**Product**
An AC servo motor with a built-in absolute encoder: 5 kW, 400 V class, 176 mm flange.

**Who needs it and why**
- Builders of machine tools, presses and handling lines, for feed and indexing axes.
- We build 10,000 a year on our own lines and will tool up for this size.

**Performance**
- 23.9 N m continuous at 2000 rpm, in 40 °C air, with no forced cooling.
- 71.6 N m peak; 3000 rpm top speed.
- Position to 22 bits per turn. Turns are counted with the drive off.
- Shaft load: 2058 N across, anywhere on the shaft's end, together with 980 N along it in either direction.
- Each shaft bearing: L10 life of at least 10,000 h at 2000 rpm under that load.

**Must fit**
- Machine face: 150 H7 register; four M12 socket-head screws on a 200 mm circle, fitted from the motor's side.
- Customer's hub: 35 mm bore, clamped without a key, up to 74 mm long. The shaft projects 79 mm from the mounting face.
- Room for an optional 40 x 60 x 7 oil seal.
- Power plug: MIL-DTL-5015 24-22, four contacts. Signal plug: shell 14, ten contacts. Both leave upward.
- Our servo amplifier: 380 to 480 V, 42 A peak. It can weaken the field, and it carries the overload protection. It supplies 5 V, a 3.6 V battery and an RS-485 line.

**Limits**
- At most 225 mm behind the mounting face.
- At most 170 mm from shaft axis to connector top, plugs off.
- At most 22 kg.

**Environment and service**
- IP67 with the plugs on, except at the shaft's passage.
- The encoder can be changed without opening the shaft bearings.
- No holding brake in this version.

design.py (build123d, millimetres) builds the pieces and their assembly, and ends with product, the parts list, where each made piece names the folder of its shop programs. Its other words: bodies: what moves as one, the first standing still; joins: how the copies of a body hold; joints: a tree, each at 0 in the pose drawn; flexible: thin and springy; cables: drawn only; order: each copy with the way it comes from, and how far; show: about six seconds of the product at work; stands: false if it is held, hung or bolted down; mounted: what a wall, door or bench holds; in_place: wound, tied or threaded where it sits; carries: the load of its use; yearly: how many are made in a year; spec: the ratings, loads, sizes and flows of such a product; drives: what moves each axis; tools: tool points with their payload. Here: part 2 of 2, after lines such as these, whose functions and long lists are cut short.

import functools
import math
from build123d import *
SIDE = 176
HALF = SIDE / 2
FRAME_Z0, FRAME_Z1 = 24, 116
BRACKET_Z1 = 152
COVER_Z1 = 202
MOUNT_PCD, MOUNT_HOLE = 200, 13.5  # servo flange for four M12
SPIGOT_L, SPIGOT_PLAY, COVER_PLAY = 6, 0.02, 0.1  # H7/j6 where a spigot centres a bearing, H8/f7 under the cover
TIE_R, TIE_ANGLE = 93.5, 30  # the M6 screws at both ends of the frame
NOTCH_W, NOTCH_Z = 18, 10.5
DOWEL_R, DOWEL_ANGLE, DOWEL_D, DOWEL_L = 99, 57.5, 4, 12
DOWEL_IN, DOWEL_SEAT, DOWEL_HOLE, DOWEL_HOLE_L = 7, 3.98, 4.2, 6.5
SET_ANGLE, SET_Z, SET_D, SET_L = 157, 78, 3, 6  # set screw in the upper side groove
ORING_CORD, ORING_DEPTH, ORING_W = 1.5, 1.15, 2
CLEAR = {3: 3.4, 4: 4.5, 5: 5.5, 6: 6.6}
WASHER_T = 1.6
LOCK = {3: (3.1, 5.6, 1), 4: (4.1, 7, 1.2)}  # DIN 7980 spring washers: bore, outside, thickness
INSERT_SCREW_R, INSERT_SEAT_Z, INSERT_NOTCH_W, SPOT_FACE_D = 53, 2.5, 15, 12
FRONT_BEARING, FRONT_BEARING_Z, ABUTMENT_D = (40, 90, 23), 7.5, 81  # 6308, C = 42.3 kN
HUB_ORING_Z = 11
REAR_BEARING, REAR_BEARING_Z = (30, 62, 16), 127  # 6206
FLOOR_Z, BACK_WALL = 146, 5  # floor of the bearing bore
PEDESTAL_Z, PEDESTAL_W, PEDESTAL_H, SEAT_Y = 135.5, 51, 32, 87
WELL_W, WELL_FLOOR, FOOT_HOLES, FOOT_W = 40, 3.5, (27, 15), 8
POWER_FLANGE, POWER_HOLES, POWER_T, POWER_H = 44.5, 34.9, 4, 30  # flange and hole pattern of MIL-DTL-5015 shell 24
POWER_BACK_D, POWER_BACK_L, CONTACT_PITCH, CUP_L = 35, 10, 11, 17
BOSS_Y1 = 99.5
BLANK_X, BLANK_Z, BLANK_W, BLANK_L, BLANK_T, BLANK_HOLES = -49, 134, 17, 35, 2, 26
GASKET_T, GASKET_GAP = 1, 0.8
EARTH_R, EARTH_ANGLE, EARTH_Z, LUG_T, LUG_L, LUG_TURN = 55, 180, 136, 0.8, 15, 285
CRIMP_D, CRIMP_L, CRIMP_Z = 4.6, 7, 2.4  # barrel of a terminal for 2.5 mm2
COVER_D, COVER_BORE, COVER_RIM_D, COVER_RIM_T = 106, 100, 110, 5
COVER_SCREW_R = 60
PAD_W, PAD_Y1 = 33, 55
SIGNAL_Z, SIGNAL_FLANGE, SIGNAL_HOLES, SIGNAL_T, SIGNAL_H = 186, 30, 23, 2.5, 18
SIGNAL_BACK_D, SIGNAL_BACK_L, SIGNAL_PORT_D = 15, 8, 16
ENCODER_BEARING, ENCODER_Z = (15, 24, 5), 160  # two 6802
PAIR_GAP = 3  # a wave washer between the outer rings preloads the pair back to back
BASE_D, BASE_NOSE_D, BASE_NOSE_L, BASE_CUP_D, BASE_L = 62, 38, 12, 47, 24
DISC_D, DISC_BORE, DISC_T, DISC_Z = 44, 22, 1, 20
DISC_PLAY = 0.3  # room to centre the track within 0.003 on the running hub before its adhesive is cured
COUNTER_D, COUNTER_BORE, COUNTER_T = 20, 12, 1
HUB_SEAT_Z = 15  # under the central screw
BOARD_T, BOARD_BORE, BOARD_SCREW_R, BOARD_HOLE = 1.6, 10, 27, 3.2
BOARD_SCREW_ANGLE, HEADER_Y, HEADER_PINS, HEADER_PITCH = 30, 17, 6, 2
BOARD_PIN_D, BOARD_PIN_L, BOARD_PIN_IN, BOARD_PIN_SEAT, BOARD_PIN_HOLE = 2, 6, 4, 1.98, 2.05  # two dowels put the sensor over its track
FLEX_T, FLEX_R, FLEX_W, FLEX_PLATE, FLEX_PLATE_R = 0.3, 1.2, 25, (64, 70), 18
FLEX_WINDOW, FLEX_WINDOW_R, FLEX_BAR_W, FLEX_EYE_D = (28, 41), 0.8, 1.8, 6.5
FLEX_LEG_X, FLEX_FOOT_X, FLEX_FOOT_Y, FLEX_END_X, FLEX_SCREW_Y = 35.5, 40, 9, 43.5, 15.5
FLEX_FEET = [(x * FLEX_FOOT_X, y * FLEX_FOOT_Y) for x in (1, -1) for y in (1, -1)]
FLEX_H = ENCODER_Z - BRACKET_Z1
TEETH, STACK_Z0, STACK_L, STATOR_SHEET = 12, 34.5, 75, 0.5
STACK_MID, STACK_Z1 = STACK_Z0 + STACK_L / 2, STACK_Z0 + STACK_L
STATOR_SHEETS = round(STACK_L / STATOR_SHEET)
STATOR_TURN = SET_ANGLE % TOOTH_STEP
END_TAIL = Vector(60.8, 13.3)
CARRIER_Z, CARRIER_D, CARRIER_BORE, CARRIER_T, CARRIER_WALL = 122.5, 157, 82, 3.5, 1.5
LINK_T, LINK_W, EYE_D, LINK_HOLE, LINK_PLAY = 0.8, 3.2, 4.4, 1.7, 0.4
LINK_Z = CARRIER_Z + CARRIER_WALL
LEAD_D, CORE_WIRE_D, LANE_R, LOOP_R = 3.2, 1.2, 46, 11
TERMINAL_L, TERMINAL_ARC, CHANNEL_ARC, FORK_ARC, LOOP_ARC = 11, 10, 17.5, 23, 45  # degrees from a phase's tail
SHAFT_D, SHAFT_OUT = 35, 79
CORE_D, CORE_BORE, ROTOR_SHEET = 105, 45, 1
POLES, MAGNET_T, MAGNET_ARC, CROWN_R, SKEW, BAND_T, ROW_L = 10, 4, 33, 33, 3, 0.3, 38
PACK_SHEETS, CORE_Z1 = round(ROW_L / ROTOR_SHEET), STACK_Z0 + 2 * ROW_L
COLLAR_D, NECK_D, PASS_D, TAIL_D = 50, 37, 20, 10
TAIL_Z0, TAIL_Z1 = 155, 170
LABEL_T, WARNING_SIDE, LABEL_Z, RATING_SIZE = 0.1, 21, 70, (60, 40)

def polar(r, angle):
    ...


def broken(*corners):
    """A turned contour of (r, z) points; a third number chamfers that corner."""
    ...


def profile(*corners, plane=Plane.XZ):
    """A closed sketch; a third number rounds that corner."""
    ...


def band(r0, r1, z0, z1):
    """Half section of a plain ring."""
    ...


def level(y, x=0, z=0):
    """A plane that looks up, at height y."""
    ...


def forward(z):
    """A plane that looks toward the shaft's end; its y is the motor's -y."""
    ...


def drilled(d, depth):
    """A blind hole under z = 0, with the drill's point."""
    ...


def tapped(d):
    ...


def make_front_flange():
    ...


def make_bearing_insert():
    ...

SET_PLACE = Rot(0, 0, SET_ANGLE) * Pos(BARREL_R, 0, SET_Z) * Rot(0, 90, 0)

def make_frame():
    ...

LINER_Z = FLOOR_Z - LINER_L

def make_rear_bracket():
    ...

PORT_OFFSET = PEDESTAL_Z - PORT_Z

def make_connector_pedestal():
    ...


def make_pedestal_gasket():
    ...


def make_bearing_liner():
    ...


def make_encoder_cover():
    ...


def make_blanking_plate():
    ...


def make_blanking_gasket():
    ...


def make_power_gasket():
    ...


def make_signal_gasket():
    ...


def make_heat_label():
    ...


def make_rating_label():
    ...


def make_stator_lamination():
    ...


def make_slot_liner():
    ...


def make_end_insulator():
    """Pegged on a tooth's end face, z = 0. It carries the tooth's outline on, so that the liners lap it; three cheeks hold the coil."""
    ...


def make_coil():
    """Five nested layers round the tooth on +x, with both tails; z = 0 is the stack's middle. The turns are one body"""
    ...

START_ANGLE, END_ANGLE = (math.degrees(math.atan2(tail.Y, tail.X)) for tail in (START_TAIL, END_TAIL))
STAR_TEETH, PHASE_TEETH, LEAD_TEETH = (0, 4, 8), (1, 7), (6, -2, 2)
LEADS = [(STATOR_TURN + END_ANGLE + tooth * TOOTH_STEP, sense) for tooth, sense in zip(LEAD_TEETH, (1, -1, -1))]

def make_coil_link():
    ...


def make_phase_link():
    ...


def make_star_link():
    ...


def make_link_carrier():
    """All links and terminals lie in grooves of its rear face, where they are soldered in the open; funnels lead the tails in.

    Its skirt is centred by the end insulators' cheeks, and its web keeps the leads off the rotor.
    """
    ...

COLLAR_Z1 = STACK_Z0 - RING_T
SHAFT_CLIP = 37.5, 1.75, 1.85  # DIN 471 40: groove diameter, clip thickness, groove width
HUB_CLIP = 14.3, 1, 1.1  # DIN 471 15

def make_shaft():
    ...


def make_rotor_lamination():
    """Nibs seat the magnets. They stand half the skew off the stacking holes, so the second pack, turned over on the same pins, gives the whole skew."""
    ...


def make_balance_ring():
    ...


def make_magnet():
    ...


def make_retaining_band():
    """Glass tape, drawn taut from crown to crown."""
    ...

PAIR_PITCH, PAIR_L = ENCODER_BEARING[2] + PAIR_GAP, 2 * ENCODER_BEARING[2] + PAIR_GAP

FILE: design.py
HUB_Z0, HUB_TOP = -3, DISC_Z + DISC_T + COUNTER_T
HUB_FLANGE_D, HUB_SINK_D = 32, 8
HUB_GROOVE = -HUB_CLIP[1], HUB_CLIP[2] - HUB_CLIP[1]  # the preload holds the circlip on the front flank
HUB_JOURNAL_D, BASE_SEAT_D = ENCODER_BEARING[0] - 0.025, ENCODER_BEARING[1] + 0.03  # the thin rings are bonded while the wave washer loads them
HUB_FRONT = broken((0, HUB_Z0), (HUB_JOURNAL_D / 2, HUB_Z0, 0.4), (HUB_JOURNAL_D / 2, PAIR_L), (8.6, PAIR_L), (8.6, DISC_Z - 3),
                   (HUB_FLANGE_D / 2, DISC_Z - 3, 0.3), (HUB_FLANGE_D / 2, DISC_Z))[1:]
HUB_BACK = broken((0, HUB_TOP), (COUNTER_BORE / 2 - 0.03, HUB_TOP, 0.3), (COUNTER_BORE / 2 - 0.03, DISC_Z + DISC_T), ((DISC_BORE - DISC_PLAY) / 2, DISC_Z + DISC_T, 0.3),
                  ((DISC_BORE - DISC_PLAY) / 2, DISC_Z), (HUB_FLANGE_D / 2, DISC_Z))[1:]
HUB_BORE = broken((TAIL_D, HUB_Z0), (TAIL_D / 2, HUB_Z0, 0.4), (TAIL_D / 2, TAIL_Z1 - ENCODER_Z), (CLEAR[4] / 2, TAIL_Z1 - ENCODER_Z))[1:]
BASE_OUTSIDE = broken((0, 0), (BASE_NOSE_D / 2, 0, 0.4), (BASE_NOSE_D / 2, BASE_NOSE_L), (BASE_D / 2, BASE_NOSE_L, 0.5), (BASE_D / 2, BASE_L))[1:]
BASE_BORE = broken((BASE_D, 0), (BASE_SEAT_D / 2, 0, 0.3), (BASE_SEAT_D / 2, PAIR_L), (10.75, PAIR_L), (10.75, PAIR_L + 3))[1:]
BASE_CUP = broken((BASE_D, BASE_L), (BASE_CUP_D / 2, BASE_L, 0.4), (BASE_CUP_D / 2, PAIR_L + 3), BASE_BORE[-1])[1:]


def make_encoder_hub():
    with BuildPart() as part:
        revolve(profile(*HUB_FRONT, *HUB_BACK[-2::-1], (HUB_SINK_D / 2, HUB_TOP), (HUB_SINK_D / 2, HUB_SEAT_Z), (CLEAR[4] / 2, HUB_SEAT_Z), *HUB_BORE[::-1]), Axis.Z)
        revolve(band(HUB_CLIP[0] / 2, HUB_FLANGE_D / 2, *HUB_GROOVE), Axis.Z, mode=Mode.SUBTRACT)
    return part.part


def make_encoder_base():
    with BuildPart() as part:
        revolve(profile(*BASE_OUTSIDE, *BASE_CUP, *BASE_BORE[-2::-1]), Axis.Z)
        with Locations((0, 0, BASE_L)), PolarLocations(BOARD_SCREW_R, 3, BOARD_SCREW_ANGLE):
            add(tapped(3), mode=Mode.SUBTRACT)
        with Locations((0, 0, BASE_L)), PolarLocations(BOARD_SCREW_R, 2):
            add(drilled(BOARD_PIN_SEAT, BOARD_PIN_IN + 1), mode=Mode.SUBTRACT)
        with Locations(forward(0)), PolarLocations(FLEX_SCREW_Y, 2, 90):
            add(tapped(3), mode=Mode.SUBTRACT)
    return part.part


def flexure_window():
    """Two slender bars cross it, each with an eye for one of the base's screws."""
    with BuildSketch() as sketch:
        Rectangle(*FLEX_WINDOW)
        with GridLocations(0, 2 * FLEX_SCREW_Y, 1, 2):
            Rectangle(FLEX_PLATE[0], FLEX_BAR_W, mode=Mode.SUBTRACT)
            Circle(FLEX_EYE_D / 2, mode=Mode.SUBTRACT)
        fillet(sketch.vertices(), FLEX_WINDOW_R)
    return sketch.sketch


def make_flexure():
    """Stiff only about the axis: the legs give along x and the bars along y, so the encoder follows the shaft's tail. Its feet stand on z = 0."""
    t, r, x, h = FLEX_T, FLEX_R, FLEX_LEG_X, FLEX_H
    with BuildPart() as part:
        extrude(profile((0, h), (0, h - t), (x - t, h - t, r), (x - t, 0, r + t), (FLEX_END_X, 0), (FLEX_END_X, t), (x, t, r), (x, h, r + t)), FLEX_W / 2, both=True)
        fillet(part.edges().filter_by(Axis.Z).group_by(Axis.X)[-1], 2)
        mirror(about=Plane.YZ)
        with BuildSketch(Plane.XY.offset(h)):
            RectangleRounded(*FLEX_PLATE, FLEX_PLATE_R)
        extrude(amount=-t)
        extrude(flexure_window(), h, mode=Mode.SUBTRACT)
        with Locations(*FLEX_FEET, (0, FLEX_SCREW_Y), (0, -FLEX_SCREW_Y)):
            Hole(CLEAR[3] / 2)
    return part.part


def make_encoder_board():
    with BuildPart() as part:
        with BuildSketch():
            Circle(BASE_D / 2)
            Circle(BOARD_BORE / 2, mode=Mode.SUBTRACT)
            with PolarLocations(BOARD_SCREW_R, 3, BOARD_SCREW_ANGLE):
                Circle(BOARD_HOLE / 2, mode=Mode.SUBTRACT)
            with PolarLocations(BOARD_SCREW_R, 2):
                Circle(BOARD_PIN_HOLE / 2, mode=Mode.SUBTRACT)
        extrude(amount=BOARD_T)
    return part.part


# ---------------------------------------------------------------- bought parts
def ring(bore, outside, length, edge=0):
    with BuildPart() as part:
        revolve(band(bore / 2, outside / 2, 0, length), Axis.Z)
        if edge:
            chamfer(part.edges().filter_by(GeomType.CIRCLE), edge)
    return part.part


def bearing(bore, outside, width, edge):
    """The inner ring with its groove, and the outer ring with its seals and the row of balls that runs in that groove."""
    land, depth = (bore + 0.32 * (outside - bore)) / 2, (outside - bore) / 20

    def groove(r, play):
        return [(r, 0.3 * width + play), (land - depth + play, 0.36 * width + play), (land - depth + play, 0.64 * width - play), (r, 0.7 * width - play)]

    with BuildPart() as inner:
        revolve(profile(*broken((bore / 2, 0, edge), (land, 0), *groove(land, 0), (land, width), (bore / 2, width, edge))), Axis.Z)
    with BuildPart() as outer:
        revolve(profile(*broken((outside / 2, 0, edge), (land + 0.3, 0), *groove(land + 0.3, 0.02), (land + 0.3, width), (outside / 2, width, edge))), Axis.Z)
    return inner.part, outer.part


def circlip(groove, thickness, back, lug):
    with BuildPart() as part:
        with BuildSketch():
            with Locations((0, -back / 4)):
                Circle(groove / 2 + 0.75 * back)
            with PolarLocations(groove / 2 + lug / 2 - 0.2, 2, 90 - 70 * lug / groove, 280 * lug / groove):
                Circle(lug / 2)
                Circle(lug / 5, mode=Mode.SUBTRACT)
            Circle(groove / 2, mode=Mode.SUBTRACT)
            Rectangle(lug / 2, groove, align=(Align.CENTER, Align.MIN), mode=Mode.SUBTRACT)
        extrude(amount=thickness)
    return part.part


WAVE_GAP, WAVE_PRESS = FLOOR_Z - REAR_BEARING_Z - REAR_BEARING[2], 0.15


def wave_washer(bore, outside, thickness, waves, gap):
    """Free it is higher than its gap, as its name says; it is drawn only a little into the two faces that it presses apart"""
    rise = gap - thickness + 2 * WAVE_PRESS
    rims = [Edge.make_spline([Vector(*polar(d / 2, a), rise * math.sin(math.radians(waves * a / 2)) ** 2) for a in range(0, 360, 36 // waves)], periodic=True) for d in (bore, outside)]
    with BuildPart() as part:
        add(Solid.extrude(Face.make_surface_from_curves(*rims), (0, 0, thickness)))
    return part.part


def oring(bore):
    with BuildPart() as part:
        Torus((bore + ORING_CORD) / 2, ORING_CORD / 2)
    return part.part


def spring_washer(d):
    with BuildPart() as part:
        add(ring(*LOCK[d]))
        Box(d, 0.4, d, align=(Align.MIN, Align.CENTER, Align.MIN), mode=Mode.SUBTRACT)
    return part.part


def cap_screw(d, length):
    head, key = {3: (5.5, 2.5), 4: (7, 3), 5: (8.5, 4), 6: (10, 5)}[d]
    with BuildPart() as part:
        revolve(profile(*broken((0, -length), (d / 2, -length, d / 10), (d / 2, 0), (head / 2, 0), (head / 2, d, d / 10), (0, d))), Axis.Z)
        with BuildSketch(Plane.XY.offset(d)):
            RegularPolygon(key / 2, 6, major_radius=False)
        extrude(amount=-0.55 * d, mode=Mode.SUBTRACT)
    return part.part


def make_stator_screw():  # ISO 4026, with a 1.5 socket
    with BuildPart() as part:
        revolve(profile(*broken((0, -SET_L), (SET_D / 2, -SET_L, 0.35), (SET_D / 2, 0), (0, 0))), Axis.Z)
        with BuildSketch():
            RegularPolygon(0.75, 6, major_radius=False)
        extrude(amount=-2, mode=Mode.SUBTRACT)
    return part.part


def receptacle(side, holes, screw, thick, height, thread, per_inch, back_d, back_l, pins=()):
    """A square-flange box receptacle standing on z = 0, with its coupling thread, key and insert."""
    r, pitch = thread / 2, 25.4 / per_inch
    root = r - 0.5 * pitch
    crests = [point for k in range(int((height - thick - 4) / pitch)) for point in ((root, thick + 1.5 + k * pitch), (r, thick + 1.5 + (k + 0.5) * pitch))]
    with BuildPart() as part:
        with BuildSketch():
            RectangleRounded(side, side, 3)
            with GridLocations(holes, holes, 2, 2):
                Circle(CLEAR[screw] / 2, mode=Mode.SUBTRACT)
        extrude(amount=thick)
        revolve(profile((0, -back_l), (back_d / 2, -back_l), (back_d / 2, 1), (r + 0.5, 1), (r + 0.5, thick + 0.5), *crests, (root, crests[-1][1] + pitch / 2),
                        (root, height - 0.5), (root - 0.5, height), (r - 2.5, height), (r - 2.5, thick + 4), (0, thick + 4)), Axis.Z)
        with Locations((0, r - 2.8, thick + 4)):
            Box(2, 2, height - thick - 6, align=(Align.CENTER, Align.CENTER, Align.MIN))
        for at in pins:
            with Locations((*at, thick + 4)):
                Cylinder(0.5, 7, align=(Align.CENTER, Align.CENTER, Align.MIN))
    return part.part


def make_power_receptacle():  # MIL-DTL-5015 shell 24, coupling thread 1 1/2-18 UNEF
    with BuildPart() as part:
        add(receptacle(POWER_FLANGE, POWER_HOLES, 4, POWER_T, POWER_H, 38.1, 18, POWER_BACK_D, POWER_BACK_L))
        with GridLocations(CONTACT_PITCH, CONTACT_PITCH, 2, 2):
            Hole(1.8)
    return part.part


def make_power_contact():  # size 8 pin with a solder cup
    with BuildPart() as part:
        revolve(profile((0, -CUP_L), (2.8, -CUP_L), (2.8, -POWER_BACK_L), (1.8, -POWER_BACK_L), (1.8, POWER_H - 5, 1.5), (0, POWER_H - 5)), Axis.Z)
    return part.part


def make_signal_receptacle():  # shell 14, coupling thread 7/8-20 UNEF
    pins = [polar(5.5, 22.5 + 45 * k) for k in range(8)] + [(-1.8, 0), (1.8, 0)]
    return receptacle(SIGNAL_FLANGE, SIGNAL_HOLES, 3, SIGNAL_T, SIGNAL_H, 22.2, 20, SIGNAL_BACK_D, SIGNAL_BACK_L, pins)


PLUG_END, PLUG_Z = 8, 3.2


def make_board_header():  # Molex DuraClik, surface mounted, side entry toward +y
    with BuildPart() as part:
        with Locations((0, 1, PLUG_Z)):
            Box(16, 8, 2 * PLUG_Z)
        with Locations((0, 3, PLUG_Z)):
            Box(13.1, 8, 4.7, mode=Mode.SUBTRACT)
        with Locations((0, 3, 2 * PLUG_Z)):
            Box(4.1, 8, 2, mode=Mode.SUBTRACT)
        with Locations((0, -3.5, 0.15)), GridLocations(HEADER_PITCH, 0, HEADER_PINS, 1):
            Box(0.6, 1.8, 0.3)
    return part.part


def make_harness_plug():
    with BuildPart() as part:
        with Locations((0, PLUG_END, PLUG_Z)):
            Box(13, 9, 4.6, align=(Align.CENTER, Align.MAX, Align.CENTER))
            Box(4, 9, PLUG_Z, align=(Align.CENTER, Align.MAX, Align.MIN))
    return part.part


def terminal(eye, hole, length):
    """An eye on z = 0, with its crimp barrel toward +x."""
    with BuildPart() as part:
        with BuildSketch():
            Circle(eye / 2)
            Rectangle(length - 1, 3.6, align=(Align.MIN, Align.CENTER))
            Circle(hole / 2, mode=Mode.SUBTRACT)
        extrude(amount=LUG_T)
        with BuildSketch(Plane.YZ.offset(length)):
            with Locations((0, CRIMP_Z)):
                Circle(CRIMP_D / 2)
        extrude(amount=-CRIMP_L)
    return part.part


# ---------------------------------------------------------------- places
MOTOR = Location(Plane((0, 0, HALF), x_dir=(0, 1, 0), z_dir=(1, 0, 0)))
FLIP = Rot(180, 0, 0)
BOARD_Z = ENCODER_Z + BASE_L
ORING_BORES = {"frame": 163, "flange": 161, "insert": 94, "cover": 97}


def at(z, angle=0, r=0):
    """A place z behind the mounting face, r off the axis at an angle."""
    return MOTOR * Rot(0, 0, angle) * Pos(r, 0, z)


def around(z, count, first=0, r=0):
    return [at(z, first + 360 * k / count, r) for k in range(count)]


def on_top(y, x, z):
    return MOTOR * Location(level(y, x, z))


def square(pitch, z):
    return [Pos(x * pitch / 2, y * pitch / 2, z) for x in (1, -1) for y in (1, -1)]


POWER_Y = SEAT_Y + PEDESTAL_H + 2 * GASKET_GAP
PEDESTAL, POWER = on_top(SEAT_Y + GASKET_GAP, 0, PEDESTAL_Z), on_top(POWER_Y, 0, PEDESTAL_Z)
SIGNAL = on_top(PAD_Y1 + GASKET_GAP, 0, SIGNAL_Z)
BLANK = on_top(BOSS_Y1 + GASKET_GAP, BLANK_X, BLANK_Z)
UNDER = Pos(0, 0, -GASKET_GAP)

if __name__ == "__main__":
    stator_sheet, rotor_sheet, liner, insulator, coil = make_stator_lamination(), make_rotor_lamination(), make_slot_liner(), make_end_insulator(), make_coil()
    coil_link, phase_link, magnet, tape, balance_ring = make_coil_link(), make_phase_link(), make_magnet(), make_retaining_band(), make_balance_ring()
    front_inner, front_outer = bearing(*FRONT_BEARING, 1.5)
    rear_inner, rear_outer = bearing(*REAR_BEARING, 0.8)
    small_inner, small_outer = bearing(*ENCODER_BEARING, 0.3)
    contact, washer, dowel = make_power_contact(), ring(6.4, 12, WASHER_T), ring(0, DOWEL_D, DOWEL_L, 0.4)
    m6x25, m6x50, m5x12, m4x12, m3x8, m3x6 = (cap_screw(*size) for size in ((6, 25), (6, 50), (5, 12), (4, 12), (3, 8), (3, 6)))
    m3x5, lock3, lock4 = cap_screw(3, 5), spring_washer(3), spring_washer(4)
    lead_terminal, board_pin = terminal(EYE_D, LINK_HOLE, TERMINAL_L), ring(0, BOARD_PIN_D, BOARD_PIN_L, 0.3)
    teeth = around(STACK_MID, TEETH, STATOR_TURN)
    assembly = Compound(children=[
        MOTOR * make_frame(),  # Frame-1
        MOTOR * make_front_flange(),  # Front flange-1
        MOTOR * make_bearing_insert(),  # Bearing insert-1
        MOTOR * make_rear_bracket(),  # Rear bracket-1
        MOTOR * make_encoder_cover(),  # Encoder cover-1
        at(LINER_Z) * make_bearing_liner(),  # Bearing liner-1
        *[at(STACK_Z0 + k * STATOR_SHEET, STATOR_TURN) * stator_sheet for k in range(STATOR_SHEETS)],  # Stator lamination
        MOTOR * SET_PLACE * make_stator_screw(),  # Stator screw-1
        *[tooth * side * liner for side in (Pos(), FLIP) for tooth in teeth],  # Slot liner
        *[tooth * end * Pos(0, 0, STACK_L / 2) * insulator for end in (Pos(), FLIP) for tooth in teeth],  # End insulator
        *[tooth * coil for tooth in teeth],  # Coil
        at(CARRIER_Z, STATOR_TURN) * make_link_carrier(),  # Link carrier-1
        *[place * coil_link for place in around(LINK_Z, TEETH // 2, STATOR_TURN + START_ANGLE)],  # Coil link
        at(LINK_Z, STATOR_TURN + END_ANGLE) * make_star_link(),  # Star link-1
        *[place * phase_link for place in around(LINK_Z, 3, STATOR_TURN + END_ANGLE)],  # Phase link
        *[at(LINK_Z, tail, END_TAIL.length) * Rot(0, 0, sense * (90 + TERMINAL_ARC / 2)) * lead_terminal for tail, sense in LEADS],  # Lead terminal
        MOTOR * make_shaft(),  # Shaft-1
        *[at(STACK_Z0 + k * ROTOR_SHEET) * rotor_sheet for k in range(PACK_SHEETS)],  # Rotor lamination
        *[at(STACK_Z0 + ROW_L + (k + 1) * ROTOR_SHEET) * FLIP * rotor_sheet for k in range(PACK_SHEETS)],  # Rotor lamination
        *[place * magnet for row in (0, 1) for place in around(STACK_Z0 + row * ROW_L, POLES, (row - 0.5) * SKEW)],  # Magnet
        *[at(STACK_Z0 + row * ROW_L + 0.5, (row - 0.5) * SKEW) * tape for row in (0, 1)],  # Retaining band
        *[at(z) * balance_ring for z in (COLLAR_Z1, CORE_Z1)],  # Balance ring
        at(FRONT_BEARING_Z) * front_inner,  # Front bearing inner-1
        at(FRONT_BEARING_Z) * front_outer,  # Front bearing outer-1
        at(FRONT_BEARING_Z - SHAFT_CLIP[1]) * circlip(*SHAFT_CLIP[:2], 4.4, 6),  # Shaft circlip-1
        at(REAR_BEARING_Z) * rear_inner,  # Rear bearing inner-1
        at(REAR_BEARING_Z) * rear_outer,  # Rear bearing outer-1
        at(FLOOR_Z - WAVE_GAP - WAVE_PRESS) * wave_washer(51, 61, 0.5, 4, WAVE_GAP),  # Wave washer-1
        at(ENCODER_Z) * make_encoder_hub(),  # Encoder hub-1
        at(ENCODER_Z) * make_encoder_base(),  # Encoder base-1
        *[at(ENCODER_Z + k * PAIR_PITCH) * small_inner for k in (0, 1)],  # Encoder bearing inner
        *[at(ENCODER_Z + k * PAIR_PITCH) * small_outer for k in (0, 1)],  # Encoder bearing outer
        at(ENCODER_Z + ENCODER_BEARING[2] - WAVE_PRESS) * wave_washer(20.5, 23.5, 0.25, 3, PAIR_GAP),  # Encoder wave washer-1
        at(ENCODER_Z - HUB_CLIP[1]) * circlip(*HUB_CLIP[:2], 2.2, 3.6),  # Hub circlip-1
        at(ENCODER_Z + DISC_Z) * ring(DISC_BORE, DISC_D, DISC_T, 0.2),  # Code disc-1
        at(ENCODER_Z + DISC_Z + DISC_T) * ring(COUNTER_BORE, COUNTER_D, COUNTER_T, 0.2),  # Counter magnet-1
        at(BRACKET_Z1) * make_flexure(),  # Flexure-1
        *[place * board_pin for place in around(BOARD_Z - BOARD_PIN_IN, 2, 0, BOARD_SCREW_R)],  # Board dowel
        at(BOARD_Z) * make_encoder_board(),  # Encoder board-1
        at(BOARD_Z + BOARD_T) * Pos(0, HEADER_Y) * make_board_header(),  # Board header-1
        at(BOARD_Z + BOARD_T) * Pos(0, HEADER_Y) * make_harness_plug(),  # Harness plug-1
        PEDESTAL * make_connector_pedestal(),  # Connector pedestal-1
        PEDESTAL * UNDER * Pos(0, PORT_OFFSET) * make_pedestal_gasket(),  # Pedestal gasket-1
        *[PEDESTAL * place * Pos(0, 0, WELL_FLOOR) * m4x12 for place in GridLocations(*FOOT_HOLES, 2, 2)],  # Pedestal screw
        POWER * make_power_receptacle(),  # Power receptacle-1
        *[POWER * place * contact for place in square(CONTACT_PITCH, 0)],  # Power contact
        POWER * UNDER * make_power_gasket(),  # Power gasket-1
        SIGNAL * make_signal_receptacle(),  # Signal receptacle-1
        SIGNAL * UNDER * make_signal_gasket(),  # Signal gasket-1
        BLANK * make_blanking_plate(),  # Blanking plate-1
        BLANK * UNDER * make_blanking_gasket(),  # Blanking gasket-1
        at(EARTH_Z, EARTH_ANGLE, EARTH_R) * Rot(0, 0, LUG_TURN - EARTH_ANGLE) * FLIP * terminal(8, 4.3, LUG_L),  # Earth lug-1
        at(EARTH_Z - LUG_T, EARTH_ANGLE, EARTH_R) * FLIP * lock4,  # Earth washer-1
        at(EARTH_Z - LUG_T - LOCK[4][2], EARTH_ANGLE, EARTH_R) * FLIP * cap_screw(4, 8),  # Earth screw-1
        at(FRAME_Z1 - SPIGOT_L / 2) * oring(ORING_BORES["frame"]),  # Frame O-ring-1
        at(FRAME_Z0 + SPIGOT_L / 2) * oring(ORING_BORES["flange"]),  # Flange O-ring-1
        at(HUB_ORING_Z) * oring(ORING_BORES["insert"]),  # Insert O-ring-1
        at(BRACKET_Z1 + SPIGOT_L / 2) * oring(ORING_BORES["cover"]),  # Cover O-ring-1
        *[at(z, DOWEL_ANGLE, DOWEL_R) * dowel for z in (FRAME_Z0 + DOWEL_IN - DOWEL_L, FRAME_Z1 - DOWEL_IN)],  # Dowel
        *[place * washer for z in (NOTCH_Z - WASHER_T, BRACKET_Z1) for place in around(z, 4, TIE_ANGLE, TIE_R)],  # Washer
        *[place * FLIP * m6x25 for place in around(NOTCH_Z - WASHER_T, 4, TIE_ANGLE, TIE_R)],  # Flange screw
        *[place * m6x50 for place in around(BRACKET_Z1 + WASHER_T, 4, TIE_ANGLE, TIE_R)],  # Bracket screw
        *[place * FLIP * m5x12 for place in around(INSERT_SEAT_Z, 4, 45, INSERT_SCREW_R)],  # Insert screw
        *[place * m4x12 for place in around(BRACKET_Z1 + COVER_RIM_T, 4, 45, COVER_SCREW_R)],  # Cover screw
        at(ENCODER_Z + HUB_SEAT_Z) * m4x12,  # Hub screw-1
        *[place * FLIP * m3x5 for place in around(ENCODER_Z - FLEX_T, 2, 90, FLEX_SCREW_Y)],  # Flexure screw
        *[at(BRACKET_Z1 + FLEX_T) * Pos(*foot) * m3x5 for foot in FLEX_FEET],  # Flexure screw
        *[place * m3x6 for place in around(BOARD_Z + BOARD_T, 3, BOARD_SCREW_ANGLE, BOARD_SCREW_R)],  # Board screw
        *[POWER * place * lock4 for place in square(POWER_HOLES, POWER_T)],  # Power washer
        *[POWER * place * m4x12 for place in square(POWER_HOLES, POWER_T + LOCK[4][2])],  # Power screw
        *[SIGNAL * place * lock3 for place in square(SIGNAL_HOLES, SIGNAL_T)],  # Signal washer
        *[SIGNAL * place * m3x8 for place in square(SIGNAL_HOLES, SIGNAL_T + LOCK[3][2])],  # Signal screw
        *[BLANK * Pos(0, y * BLANK_HOLES / 2, BLANK_T) * lock3 for y in (1, -1)],  # Blanking washer
        *[BLANK * Pos(0, y * BLANK_HOLES / 2, BLANK_T + LOCK[3][2]) * m3x8 for y in (1, -1)],  # Blanking screw
        at(LABEL_Z) * Pos(-HALF, -2.5) * Rot(0, -90, 0) * make_heat_label(),  # Heat label-1
        at(LABEL_Z) * Pos(HALF, 0) * Rot(0, 90, 0) * make_rating_label(),  # Rating label-1
    ])


# ---------------------------------------------------------------- product
def copies(name, last, first=1):
    return [f"{name}-{k}" for k in range(first, last + 1)]


def made(name, material, finish, **more):
    return {name: {"folder": name.lower().replace(" ", "_"), "material": material, "finish": finish, **more}}


def plated(standard, *names, **more):
    return {name: {"bought": standard, "finish": "zinc steel", **more} for name in names}


def put(what, way=None, travel=30):
    return {"put": [what] if isinstance(what, str) else what, **({"from": way, "travel": travel} if way else {})}


def through(x, y, z, heading):
    """A point of a lead in the motor's coordinates, running square to the axis at that heading."""
    return ["stator", [z, x, y + HALF], [0, *polar(1, heading)]]


def round_ring(r, angle, z, sense):
    return through(*polar(r, angle), z, angle + 90 * sense)


def hairpin(r0, r1, angle, z, sense):
    """A half turn from one lane round the axis into another."""
    apex = Vector(polar((r0 + r1) / 2, angle)) + Vector(polar(abs(r1 - r0) / 2, angle + 90 * sense))
    return [round_ring(r0, angle, z, sense), through(apex.X, apex.Y, z, angle + 180 * (r1 < r0)), round_ring(r1, angle, z, -sense)]


def phase_lead(tail, sense, row):
    """From its terminal through the fork, round a loose hairpin and back to a front (row -1) or rear (row 1) contact.

    The hairpins pay out 50, so the receptacle lies on its side above the pedestal while its cups are soldered and sleeved.
    """
    r, turn, leave = END_TAIL.length, tail + sense * LOOP_ARC, 90 + sense * 28
    x, z, lane_z = -sense * CONTACT_PITCH / 2, PEDESTAL_Z + row * CONTACT_PITCH / 2, LEAD_Z + 2.5 + 2 * row
    start = through(*polar(r, tail + sense * TERMINAL_ARC), LINK_Z + CRIMP_Z, tail + sense * (90 + TERMINAL_ARC / 2))
    steps = math.ceil(abs(leave - turn) / 45)
    lane = [round_ring(LANE_R, turn + (leave - turn) * (k + 1) / steps, lane_z, -sense) for k in range(steps)]
    return [start, round_ring(r, tail + sense * FORK_ARC, LEAD_Z, sense), *hairpin(LANE_R + 2 * LOOP_R, LANE_R, turn, LEAD_Z + 0.5, sense), *lane,
            through(x, 67, lane_z + 1.5, 90), through(x, POWER_Y - CUP_L, z, 90)]


def earth_lead():
    """Its hairpin pays out more than the phases', so it is strained last."""
    x, z = -CONTACT_PITCH / 2, PEDESTAL_Z + CONTACT_PITCH / 2
    lane = LUG_END.length + 2 * LOOP_R
    rise = [(-55, 44, EARTH_LEAD_Z, 55), (-34, 63, EARTH_LEAD_Z + 1, 25), (x - 12, 66.5, EARTH_LEAD_Z + 2, 0), (x, 78.5, z - 3.5, 90), (x, POWER_Y - CUP_L, z, 90)]
    return [through(LUG_END.X, LUG_END.Y, EARTH_LEAD_Z, LUG_TURN), *hairpin(LUG_END.length, lane, EARTH_ANGLE + LOOP_ARC, EARTH_LEAD_Z, 1),
            round_ring(lane, EARTH_ANGLE, EARTH_LEAD_Z, -1), *[through(*point) for point in rise]]


def signal_core(pin):
    """One core of the harness; its loop lets the cover come off far enough to pull the plug."""
    x, y, z, r = ((HEADER_PINS - 1) / 2 - pin) * HEADER_PITCH, HEADER_Y + PLUG_END, BOARD_Z + BOARD_T + PLUG_Z, 12
    loop = [(x, y, z, 90), (-r, y + r + x, z + 0.5, 180), (-2 * r - x, y, z + 2.5, 270), (-2 * r - x, -r, z + 5, 270), (-r, -2 * r - x, z + 6, 0), (x, -r, z + 6, 90), (x, y + 9, z + 6, 90)]
    return [through(*point) for point in [*loop, (x, PAD_Y1 + GASKET_GAP - SIGNAL_BACK_L, SIGNAL_Z, 90)]]


FRONT, REAR, ABOVE = [-1, 0, 0], [1, 0, 0], [0, 0, 1]
LEAD_Z, EARTH_LEAD_Z = CARRIER_Z + CARRIER_T + LEAD_D / 2, EARTH_Z - CRIMP_Z
LUG_END = Vector(polar(EARTH_R, EARTH_ANGLE)) + Vector(polar(LUG_L, LUG_TURN))
STATOR_STACK, ROTOR_STACK = copies("Stator lamination", STATOR_SHEETS), copies("Rotor lamination", 2 * PACK_SHEETS)
LINKS = [*copies("Coil link", 6), *copies("Phase link", 3), "Star link-1", *copies("Lead terminal", 3)]
THREAD_LOCKED = {"Shaft-1": ["Hub screw-1"], "Frame-1": ["Stator screw-1"], "Front flange-1": copies("Insert screw", 4),
                 "Encoder base-1": copies("Flexure screw", 2) + copies("Board screw", 3), "Rear bracket-1": copies("Flexure screw", 6, 3) + copies("Pedestal screw", 4)}
BEARING_6308, BEARING_6206 = "ball bearing 6308-2RS C3, 40 x 90 x 23", "ball bearing 6206-2RS C3, 30 x 62 x 16"
POWER_SOCKET = "box receptacle MIL-DTL-5015 24-22P, 4 contacts, 500 V 46 A, IP67"

product = {
    "name": "AC servo motor, 5 kW, 176 mm flange",
    "yearly": 10000,
    "pieces": {
        **made("Frame", "aluminium 6063-T6", "black paint"),
        **made("Front flange", "aluminium A380", "aluminium"),
        **made("Bearing insert", "cast iron", "#77736f paint"),

        **made("Rear bracket", "aluminium A380", "black paint"),
        **made("Connector pedestal", "aluminium A380", "black paint"),
        **made("Encoder cover", "aluminium A380", "dark grey paint"),
        **made("Bearing liner", "steel C45", "steel"),
        **made("Stator lamination", "electrical steel M400-50A", "steel"),  # fully annealed, with the mill's insulating coat on both faces
        **made("Slot liner", "PET film with aramid paper", "white plastic"),  # a laminate of class 155
        **made("End insulator", "PBT-GF30 V0", "#e6dcc0 plastic"),
        **made("Link carrier", "PBT-GF30 V0", "#e6dcc0 plastic"),
        **made("Coil link", "copper", "copper"),
        **made("Star link", "copper", "copper"),
        **made("Phase link", "copper", "copper"),
        **made("Shaft", "steel C45", "steel"),
        **made("Rotor lamination", "steel DC01", "steel"),
        **made("Balance ring", "stainless steel 304", "stainless steel"),
        **made("Encoder hub", "stainless steel 303", "stainless steel"),
        **made("Encoder base", "aluminium 6061-T6", "aluminium"),
        **made("Flexure", "stainless spring steel 301", "stainless steel"),
        **made("Encoder board", "FR4", "green plastic"),
        **made("Blanking plate", "steel DC01", "zinc steel"),
        **made("Pedestal gasket", "rubber NBR", "black rubber"),
        **made("Power gasket", "rubber NBR", "black rubber"),
        **made("Signal gasket", "rubber NBR", "black rubber"),
        **made("Blanking gasket", "rubber NBR", "black rubber"),
        **made("Heat label", "PET", "#eadb2a plastic"),
        **made("Rating label", "PET", "light grey plastic"),
        # The maker winds coils and bands itself; only the wire and the tape are bought
        "Coil": {"bought": "enamelled copper winding wire 1.5 mm, grade 2, class F, 8.1 m for 37 turns", "material": "copper", "finish": "copper", "grams": 128},
        "Magnet": {"bought": "sintered NdFeB N38SH arc magnet 31 x 38 x 4, nickel plated", "material": "NdFeB", "finish": "nickel", "grams": 31},
        "Retaining band": {"bought": "glass fibre and epoxy banding tape 0.3", "material": "glass fibre", "finish": "#d9cf9a plastic", "grams": 7},
        "Front bearing inner": {"bought": BEARING_6308, "material": "bearing steel 100Cr6", "finish": "steel", "grams": 170},
        "Front bearing outer": {"bought": BEARING_6308, "material": "bearing steel 100Cr6", "finish": "steel", "grams": 460},
        "Rear bearing inner": {"bought": BEARING_6206, "material": "bearing steel 100Cr6", "finish": "steel", "grams": 60},
        "Rear bearing outer": {"bought": BEARING_6206, "material": "bearing steel 100Cr6", "finish": "steel", "grams": 140},
        "Encoder bearing inner": {"bought": "BEARING 6802"},
        "Encoder bearing outer": {"bought": "BEARING 6802"},
        "Shaft circlip": {"bought": "circlip DIN 471 40 x 1.75", "material": "spring steel", "finish": "blackened steel", "grams": 6, "flexible": True},
        "Hub circlip": {"bought": "circlip DIN 471 15 x 1", "material": "spring steel", "finish": "blackened steel", "grams": 0.7, "flexible": True},
        "Wave washer": {"bought": "wave spring washer 51 x 61 x 0.5, 4 waves, free height 4.5, 140 N at 3", "material": "spring steel", "finish": "blackened steel", "grams": 3.5, "flexible": True},
        "Encoder wave washer": {"bought": "wave spring washer 20.5 x 23.5 x 0.25, 3 waves, free height 4, 17 N at 3", "material": "spring steel", "finish": "blackened steel", "grams": 0.2,
                                "flexible": True},
        "Code disc": {"bought": "reflective glass code disc 44 x 22 x 1, absolute track", "material": "glass", "finish": "chrome", "grams": 3},
        "Counter magnet": {"bought": "two-pole ring magnet 20 x 12 x 1, magnetised across its diameter", "material": "ferrite", "finish": "dark grey plastic", "grams": 1},
        "Board header": {"bought": "Molex DuraClik 502352-0600 header, 6 pins, 3 A, 125 C", "material": "PA6", "finish": "white plastic", "grams": 0.5},
        "Harness plug": {"bought": "Molex DuraClik ISL 560123-0600 keyed plug, 3 A, 125 C", "material": "PA6", "finish": "white plastic", "grams": 0.4},
        "Power receptacle": {"bought": POWER_SOCKET, "material": "aluminium", "finish": "#2b2c28 paint", "grams": 60},
        "Power contact": {"bought": POWER_SOCKET, "material": "brass", "finish": "silver", "grams": 4},
        "Signal receptacle": {"bought": "box receptacle shell 14, 10 contacts, 3 A, IP67", "material": "zinc", "finish": "nickel", "grams": 28},
        "Lead terminal": {"bought": "crimp terminal for 2.5 mm2 with a 1.7 solder eye", "material": "copper", "finish": "tin", "grams": 0.8},
        "Earth lug": {"bought": "ring terminal M4 for 2.5 mm2", "material": "copper", "finish": "tin", "grams": 1.2},
        **{f"{name.capitalize()} O-ring": {"bought": f"ORING {bore}x{ORING_CORD}", "material": "rubber NBR"} for name, bore in ORING_BORES.items()},
        "Dowel": {"bought": "ISO2338 4x12"},
        "Board dowel": {"bought": "ISO2338 2x6"},
        "Stator screw": {"bought": "ISO4026 M3x6", "finish": "blackened steel"},
        **plated("ISO7089 M6", "Washer"),
        **plated("ISO4762 M6x25", "Flange screw"),
        **plated("ISO4762 M6x50", "Bracket screw"),
        **plated("ISO4762 M5x12", "Insert screw"),
        **plated("ISO4762 M4x8", "Earth screw"),
        **plated("ISO4762 M4x12", "Cover screw", "Hub screw", "Pedestal screw", "Power screw"),
        **plated("ISO4762 M3x8", "Signal screw", "Blanking screw"),
        **plated("ISO4762 M3x6", "Board screw"),
        **plated("ISO4762 M3x5", "Flexure screw"),
        **plated("spring washer DIN 7980 4", "Power washer", "Earth washer", material="spring steel", grams=0.2),
        **plated("spring washer DIN 7980 3", "Signal washer", "Blanking washer", material="spring steel", grams=0.1),
    },
    "bodies": {
        "stator": ["Frame-1"],
        "rotor": ["Shaft-1", *ROTOR_STACK, *copies("Magnet", 2 * POLES), *copies("Retaining band", 2), *copies("Balance ring", 2), "Front bearing inner-1", "Rear bearing inner-1",
                  "Shaft circlip-1", "Encoder hub-1", *copies("Encoder bearing inner", 2), "Hub circlip-1", "Hub screw-1", "Code disc-1", "Counter magnet-1"],
    },
    "joins": [
        # Both stacks are bonded sheet by sheet with epoxy, cured under pressure, then shrunk in or on
        *[[a, b, "glue"] for stack in (STATOR_STACK, ROTOR_STACK) for a, b in zip(stack, stack[1:])],
        *[[sheet, "Frame-1", "press"] for sheet in STATOR_STACK],
        *[[sheet, "Shaft-1", "press"] for sheet in ROTOR_STACK],
        # The impregnating varnish binds the wound stator; a liner lies on the whole stack, and is joined to one sheet of it
        *[[film, STATOR_STACK[STATOR_SHEETS // 2], "glue"] for film in copies("Slot liner", 2 * TEETH)],
        *[[end, STATOR_STACK[-1 if k < TEETH else 0], "glue"] for k, end in enumerate(copies("End insulator", 2 * TEETH))],
        *[[f"Coil-{k % TEETH + 1}", end, "tie"] for k, end in enumerate(copies("End insulator", 2 * TEETH))],
        *[["Link carrier-1", other, "glue"] for other in copies("End insulator", TEETH) + LINKS],
        # Round the teeth the coils are U+ U- W- W+ V+ V- U- U+ W+ W- V- V+
        *[[f"Coil-{k + 1}", f"Coil link-{k // 2 + 1}", "solder"] for k in range(TEETH)],
        *[[f"Coil-{(4 * k + tooth) % TEETH + 1}", f"Phase link-{k + 1}", "solder"] for k in range(3) for tooth in PHASE_TEETH],
        *[[f"Coil-{tooth + 1}", "Star link-1", "solder"] for tooth in STAR_TEETH],
        *[[f"Coil-{tooth % TEETH + 1}", f"Lead terminal-{k + 1}", "solder"] for k, tooth in enumerate(LEAD_TEETH)],
        # Each magnet is bonded to all the sheets under it, and joined to one
        *[[pole, ROTOR_STACK[PACK_SHEETS * (k // POLES) + PACK_SHEETS // 2], "glue"] for k, pole in enumerate(copies("Magnet", 2 * POLES))],
        *[[pole, f"Retaining band-{k // POLES + 1}", "glue"] for k, pole in enumerate(copies("Magnet", 2 * POLES))],
        *[[seated, "Shaft-1", "press"] for seated in (*copies("Balance ring", 2), "Front bearing inner-1", "Rear bearing inner-1")],
        *[[inner, "Encoder hub-1", "glue"] for inner in copies("Encoder bearing inner", 2)],
        *[[outer, "Encoder base-1", "glue"] for outer in copies("Encoder bearing outer", 2)],
        *[[pin, "Frame-1", "press"] for pin in copies("Dowel", 2)],
        *[[pin, "Encoder base-1", "press"] for pin in copies("Board dowel", 2)],
        ["Bearing liner-1", "Rear bracket-1", "press"],
        ["Code disc-1", "Encoder hub-1", "glue"],
        ["Counter magnet-1", "Encoder hub-1", "glue"],
        ["Board header-1", "Encoder board-1", "solder"],
        ["Harness plug-1", "Board header-1", "press"],  # held by its contacts and latch, which aren't drawn, and pulled by hand
        # These screws have medium-strength thread lock, and come out with a key
        *[[screw, tapped_piece, "glue"] for tapped_piece, screws in THREAD_LOCKED.items() for screw in screws],
        ["Heat label-1", "Frame-1", "glue"],
        ["Rating label-1", "Frame-1", "glue"],
    ],
    "joints": [{"name": "shaft", "type": "hinge", "on": "stator", "moves": "rotor", "at": [0, 0, HALF], "axis": [1, 0, 0]}],
    "drives": [{"joint": "shaft", "by": ["Coil-1", "Magnet-1"], "rated": 23.9, "peak": 71.6, "speed": 18000, "brake": False}],
    "tools": [{"on": "Shaft-1", "at": [-SHAFT_OUT, 0, HALF], "payload_kg": 210}],
    # Rails, both from the amplifier, which also holds the fuses, the overload trip and safe torque off:
    #   400 V three-phase, 11 A rated, 42 A at most: power contacts 3, 2 and 1, leads U, V and W of 2.5 mm2, terminals, coils 7, 11 and 3, links, star
    #   protective earth: power contact 4, lead of 2.5 mm2, lug and screw in the rear bracket
    #   5 V 0.15 A, 3.6 V battery (10 uA, only while the 5 V is off) and the RS-485 pair: signal receptacle, six-core harness, plug, encoder board;
    #   there a MOSFET must guard the 5 V against swapped leads, and a diode the battery's input
    "cables": [
        *[{"d": LEAD_D, "finish": f"{colour} plastic", "through": phase_lead(*lead, row)} for lead, row, colour in zip(LEADS, (-1, 1, -1), ("red", "white", "black"))],
        {"d": LEAD_D, "finish": "#6aa820 plastic", "through": earth_lead()},
        *[{"d": CORE_WIRE_D, "finish": f"{colour} plastic", "through": signal_core(pin)} for pin, colour in enumerate(("red", "black", "blue", "white", "orange", "grey"))],
    ],
    "order": [
        {"group": "connection ring", "steps": [put("Link carrier-1"), put(LINKS, REAR, 10)]},
        # Once its tails are soldered and tested, the wound stator is impregnated under vacuum and baked
        {"group": "wound stator", "steps": [
            put(STATOR_STACK[0]), *[put(sheet, REAR, 5) for sheet in STATOR_STACK[1:]],
            put(copies("End insulator", TEETH), REAR), put(copies("End insulator", 2 * TEETH, TEETH + 1), FRONT), put(copies("Slot liner", 2 * TEETH), REAR, 95),
            {"put": copies("Coil", TEETH), "in_place": "wound"}, put("@connection ring", REAR)]},
        {"group": "rear end", "steps": [
            put("Rear bracket-1"), put("Bearing liner-1", FRONT, 50), put("Wave washer-1", FRONT, 50),
            put("Earth lug-1", FRONT, 40), put("Earth washer-1", FRONT, 40), put("Earth screw-1", FRONT, 45), put("Frame O-ring-1", FRONT), put("Cover O-ring-1", REAR)]},
        {"group": "insert", "steps": [put("Bearing insert-1"), put("Insert O-ring-1", REAR)]},
        {"group": "rotor core", "steps": [put(ROTOR_STACK[0]), *[put(sheet, REAR, 5) for sheet in ROTOR_STACK[1:]]]},
        # The core is shrunk on hot before it gets its magnets; the rotor is balanced before it gets its bearings
        {"group": "rotor", "steps": [
            put("Shaft-1"), put("Balance ring-1", REAR, 150), put("@rotor core", REAR, 145), put("Balance ring-2", REAR, 70),
            *[put(pole, [0, *polar(1, 360 * k / POLES + (k // POLES - 0.5) * SKEW)], 10) for k, pole in enumerate(copies("Magnet", 2 * POLES))],
            {"put": copies("Retaining band", 2), "in_place": "wound"}, put(["Rear bearing inner-1", "Rear bearing outer-1"], REAR, 50)]},
        # The bearing lies in the flange's nest, and a sleeve backs its inner ring from the open front while the shaft is pressed through
        {"group": "front end", "steps": [
            put("Front flange-1"), put("Flange O-ring-1", REAR), put(["Front bearing inner-1", "Front bearing outer-1"], FRONT, 40), put("@rotor", REAR, 120),
            put("Shaft circlip-1", FRONT, 100), put("@insert", FRONT, 115), put(copies("Insert screw", 4), FRONT, 100)]},
        {"group": "cover", "steps": [
            put("Encoder cover-1"), put("Signal gasket-1", ABOVE), put("Signal receptacle-1", ABOVE), put(copies("Signal washer", 4), ABOVE), put(copies("Signal screw", 4), ABOVE)]},
        {"group": "board", "steps": [put("Encoder board-1"), put("Board header-1", REAR)]},
        # The disc is centred under a microscope while the hub turns in its preloaded bearings
        {"group": "encoder", "steps": [
            put("Encoder base-1"), put(copies("Board dowel", 2), REAR), put(["Encoder bearing inner-2", "Encoder bearing outer-2"], FRONT), put("Encoder wave washer-1", FRONT),
            put(["Encoder bearing inner-1", "Encoder bearing outer-1"], FRONT), put("Encoder hub-1", REAR), put("Hub circlip-1", FRONT),
            put("Code disc-1", REAR), put("Counter magnet-1", REAR), put("Flexure-1", FRONT), put(copies("Flexure screw", 2), FRONT),
            put("@board", REAR), put(copies("Board screw", 3), REAR)]},
        put("Frame-1"), put("@wound stator", REAR, 110), put("Stator screw-1", [0, *polar(1, SET_ANGLE)]), put("Dowel-1", FRONT), put("Dowel-2", REAR),
        put("@rear end", REAR, 50), put(copies("Washer", 8, 5), REAR), put(copies("Bracket screw", 4), REAR, 70),
        put("@front end", FRONT, 160), put(copies("Washer", 4), FRONT), put(copies("Flange screw", 4), FRONT, 45),
        put("Pedestal gasket-1", ABOVE), put("Connector pedestal-1", ABOVE), put(copies("Pedestal screw", 4), ABOVE, 45),
        put("Power gasket-1", ABOVE), put(["Power receptacle-1", *copies("Power contact", 4)], ABOVE), put(copies("Power washer", 4), ABOVE), put(copies("Power screw", 4), ABOVE, 45),
        put("Blanking gasket-1", ABOVE), put("Blanking plate-1", ABOVE), put(copies("Blanking washer", 2), ABOVE), put(copies("Blanking screw", 2), ABOVE),
        # The shaft's tail centres the encoder; the flexure's feet settle in their clearance holes and are screwed last, so no side load is built in
        put("@encoder", REAR), put("Hub screw-1", REAR), put(copies("Flexure screw", 6, 3), REAR, 45), put("Harness plug-1", ABOVE, 15),
        put("@cover", REAR, 50), put(copies("Cover screw", 4), REAR, 60),
        put("Heat label-1", [0, -1, 0]), put("Rating label-1", [0, 1, 0]),
    ],
    "show": [*[{"move": {"shaft": angle}, "seconds": 0.8} for angle in (90, 180, 360)], {"move": {"shaft": 1440}, "seconds": 2}, {"move": {"shaft": 0}, "seconds": 2}],
    "carries": [{"on": ["Shaft-1"], "newtons": 2058}, {"on": ["Shaft-1"], "newtons": 980, "way": REAR}],
    "stands": False,
    "mounted": ["Front flange-1"],
    # IP67 holds with both plugs on, and not for the shaft's passage, whose oil seal is an option
    "spec": {"grams": 20000, "volts": 400, "watts": 5000, "ip": 67, "size": [SHAFT_OUT + COVER_Z1, SIDE, None], "mates": [["Front flange-1", f"PCD {MOUNT_PCD}"]],
             "loads": [{"joint": "shaft", "newton_metres": 71.6}]},
}
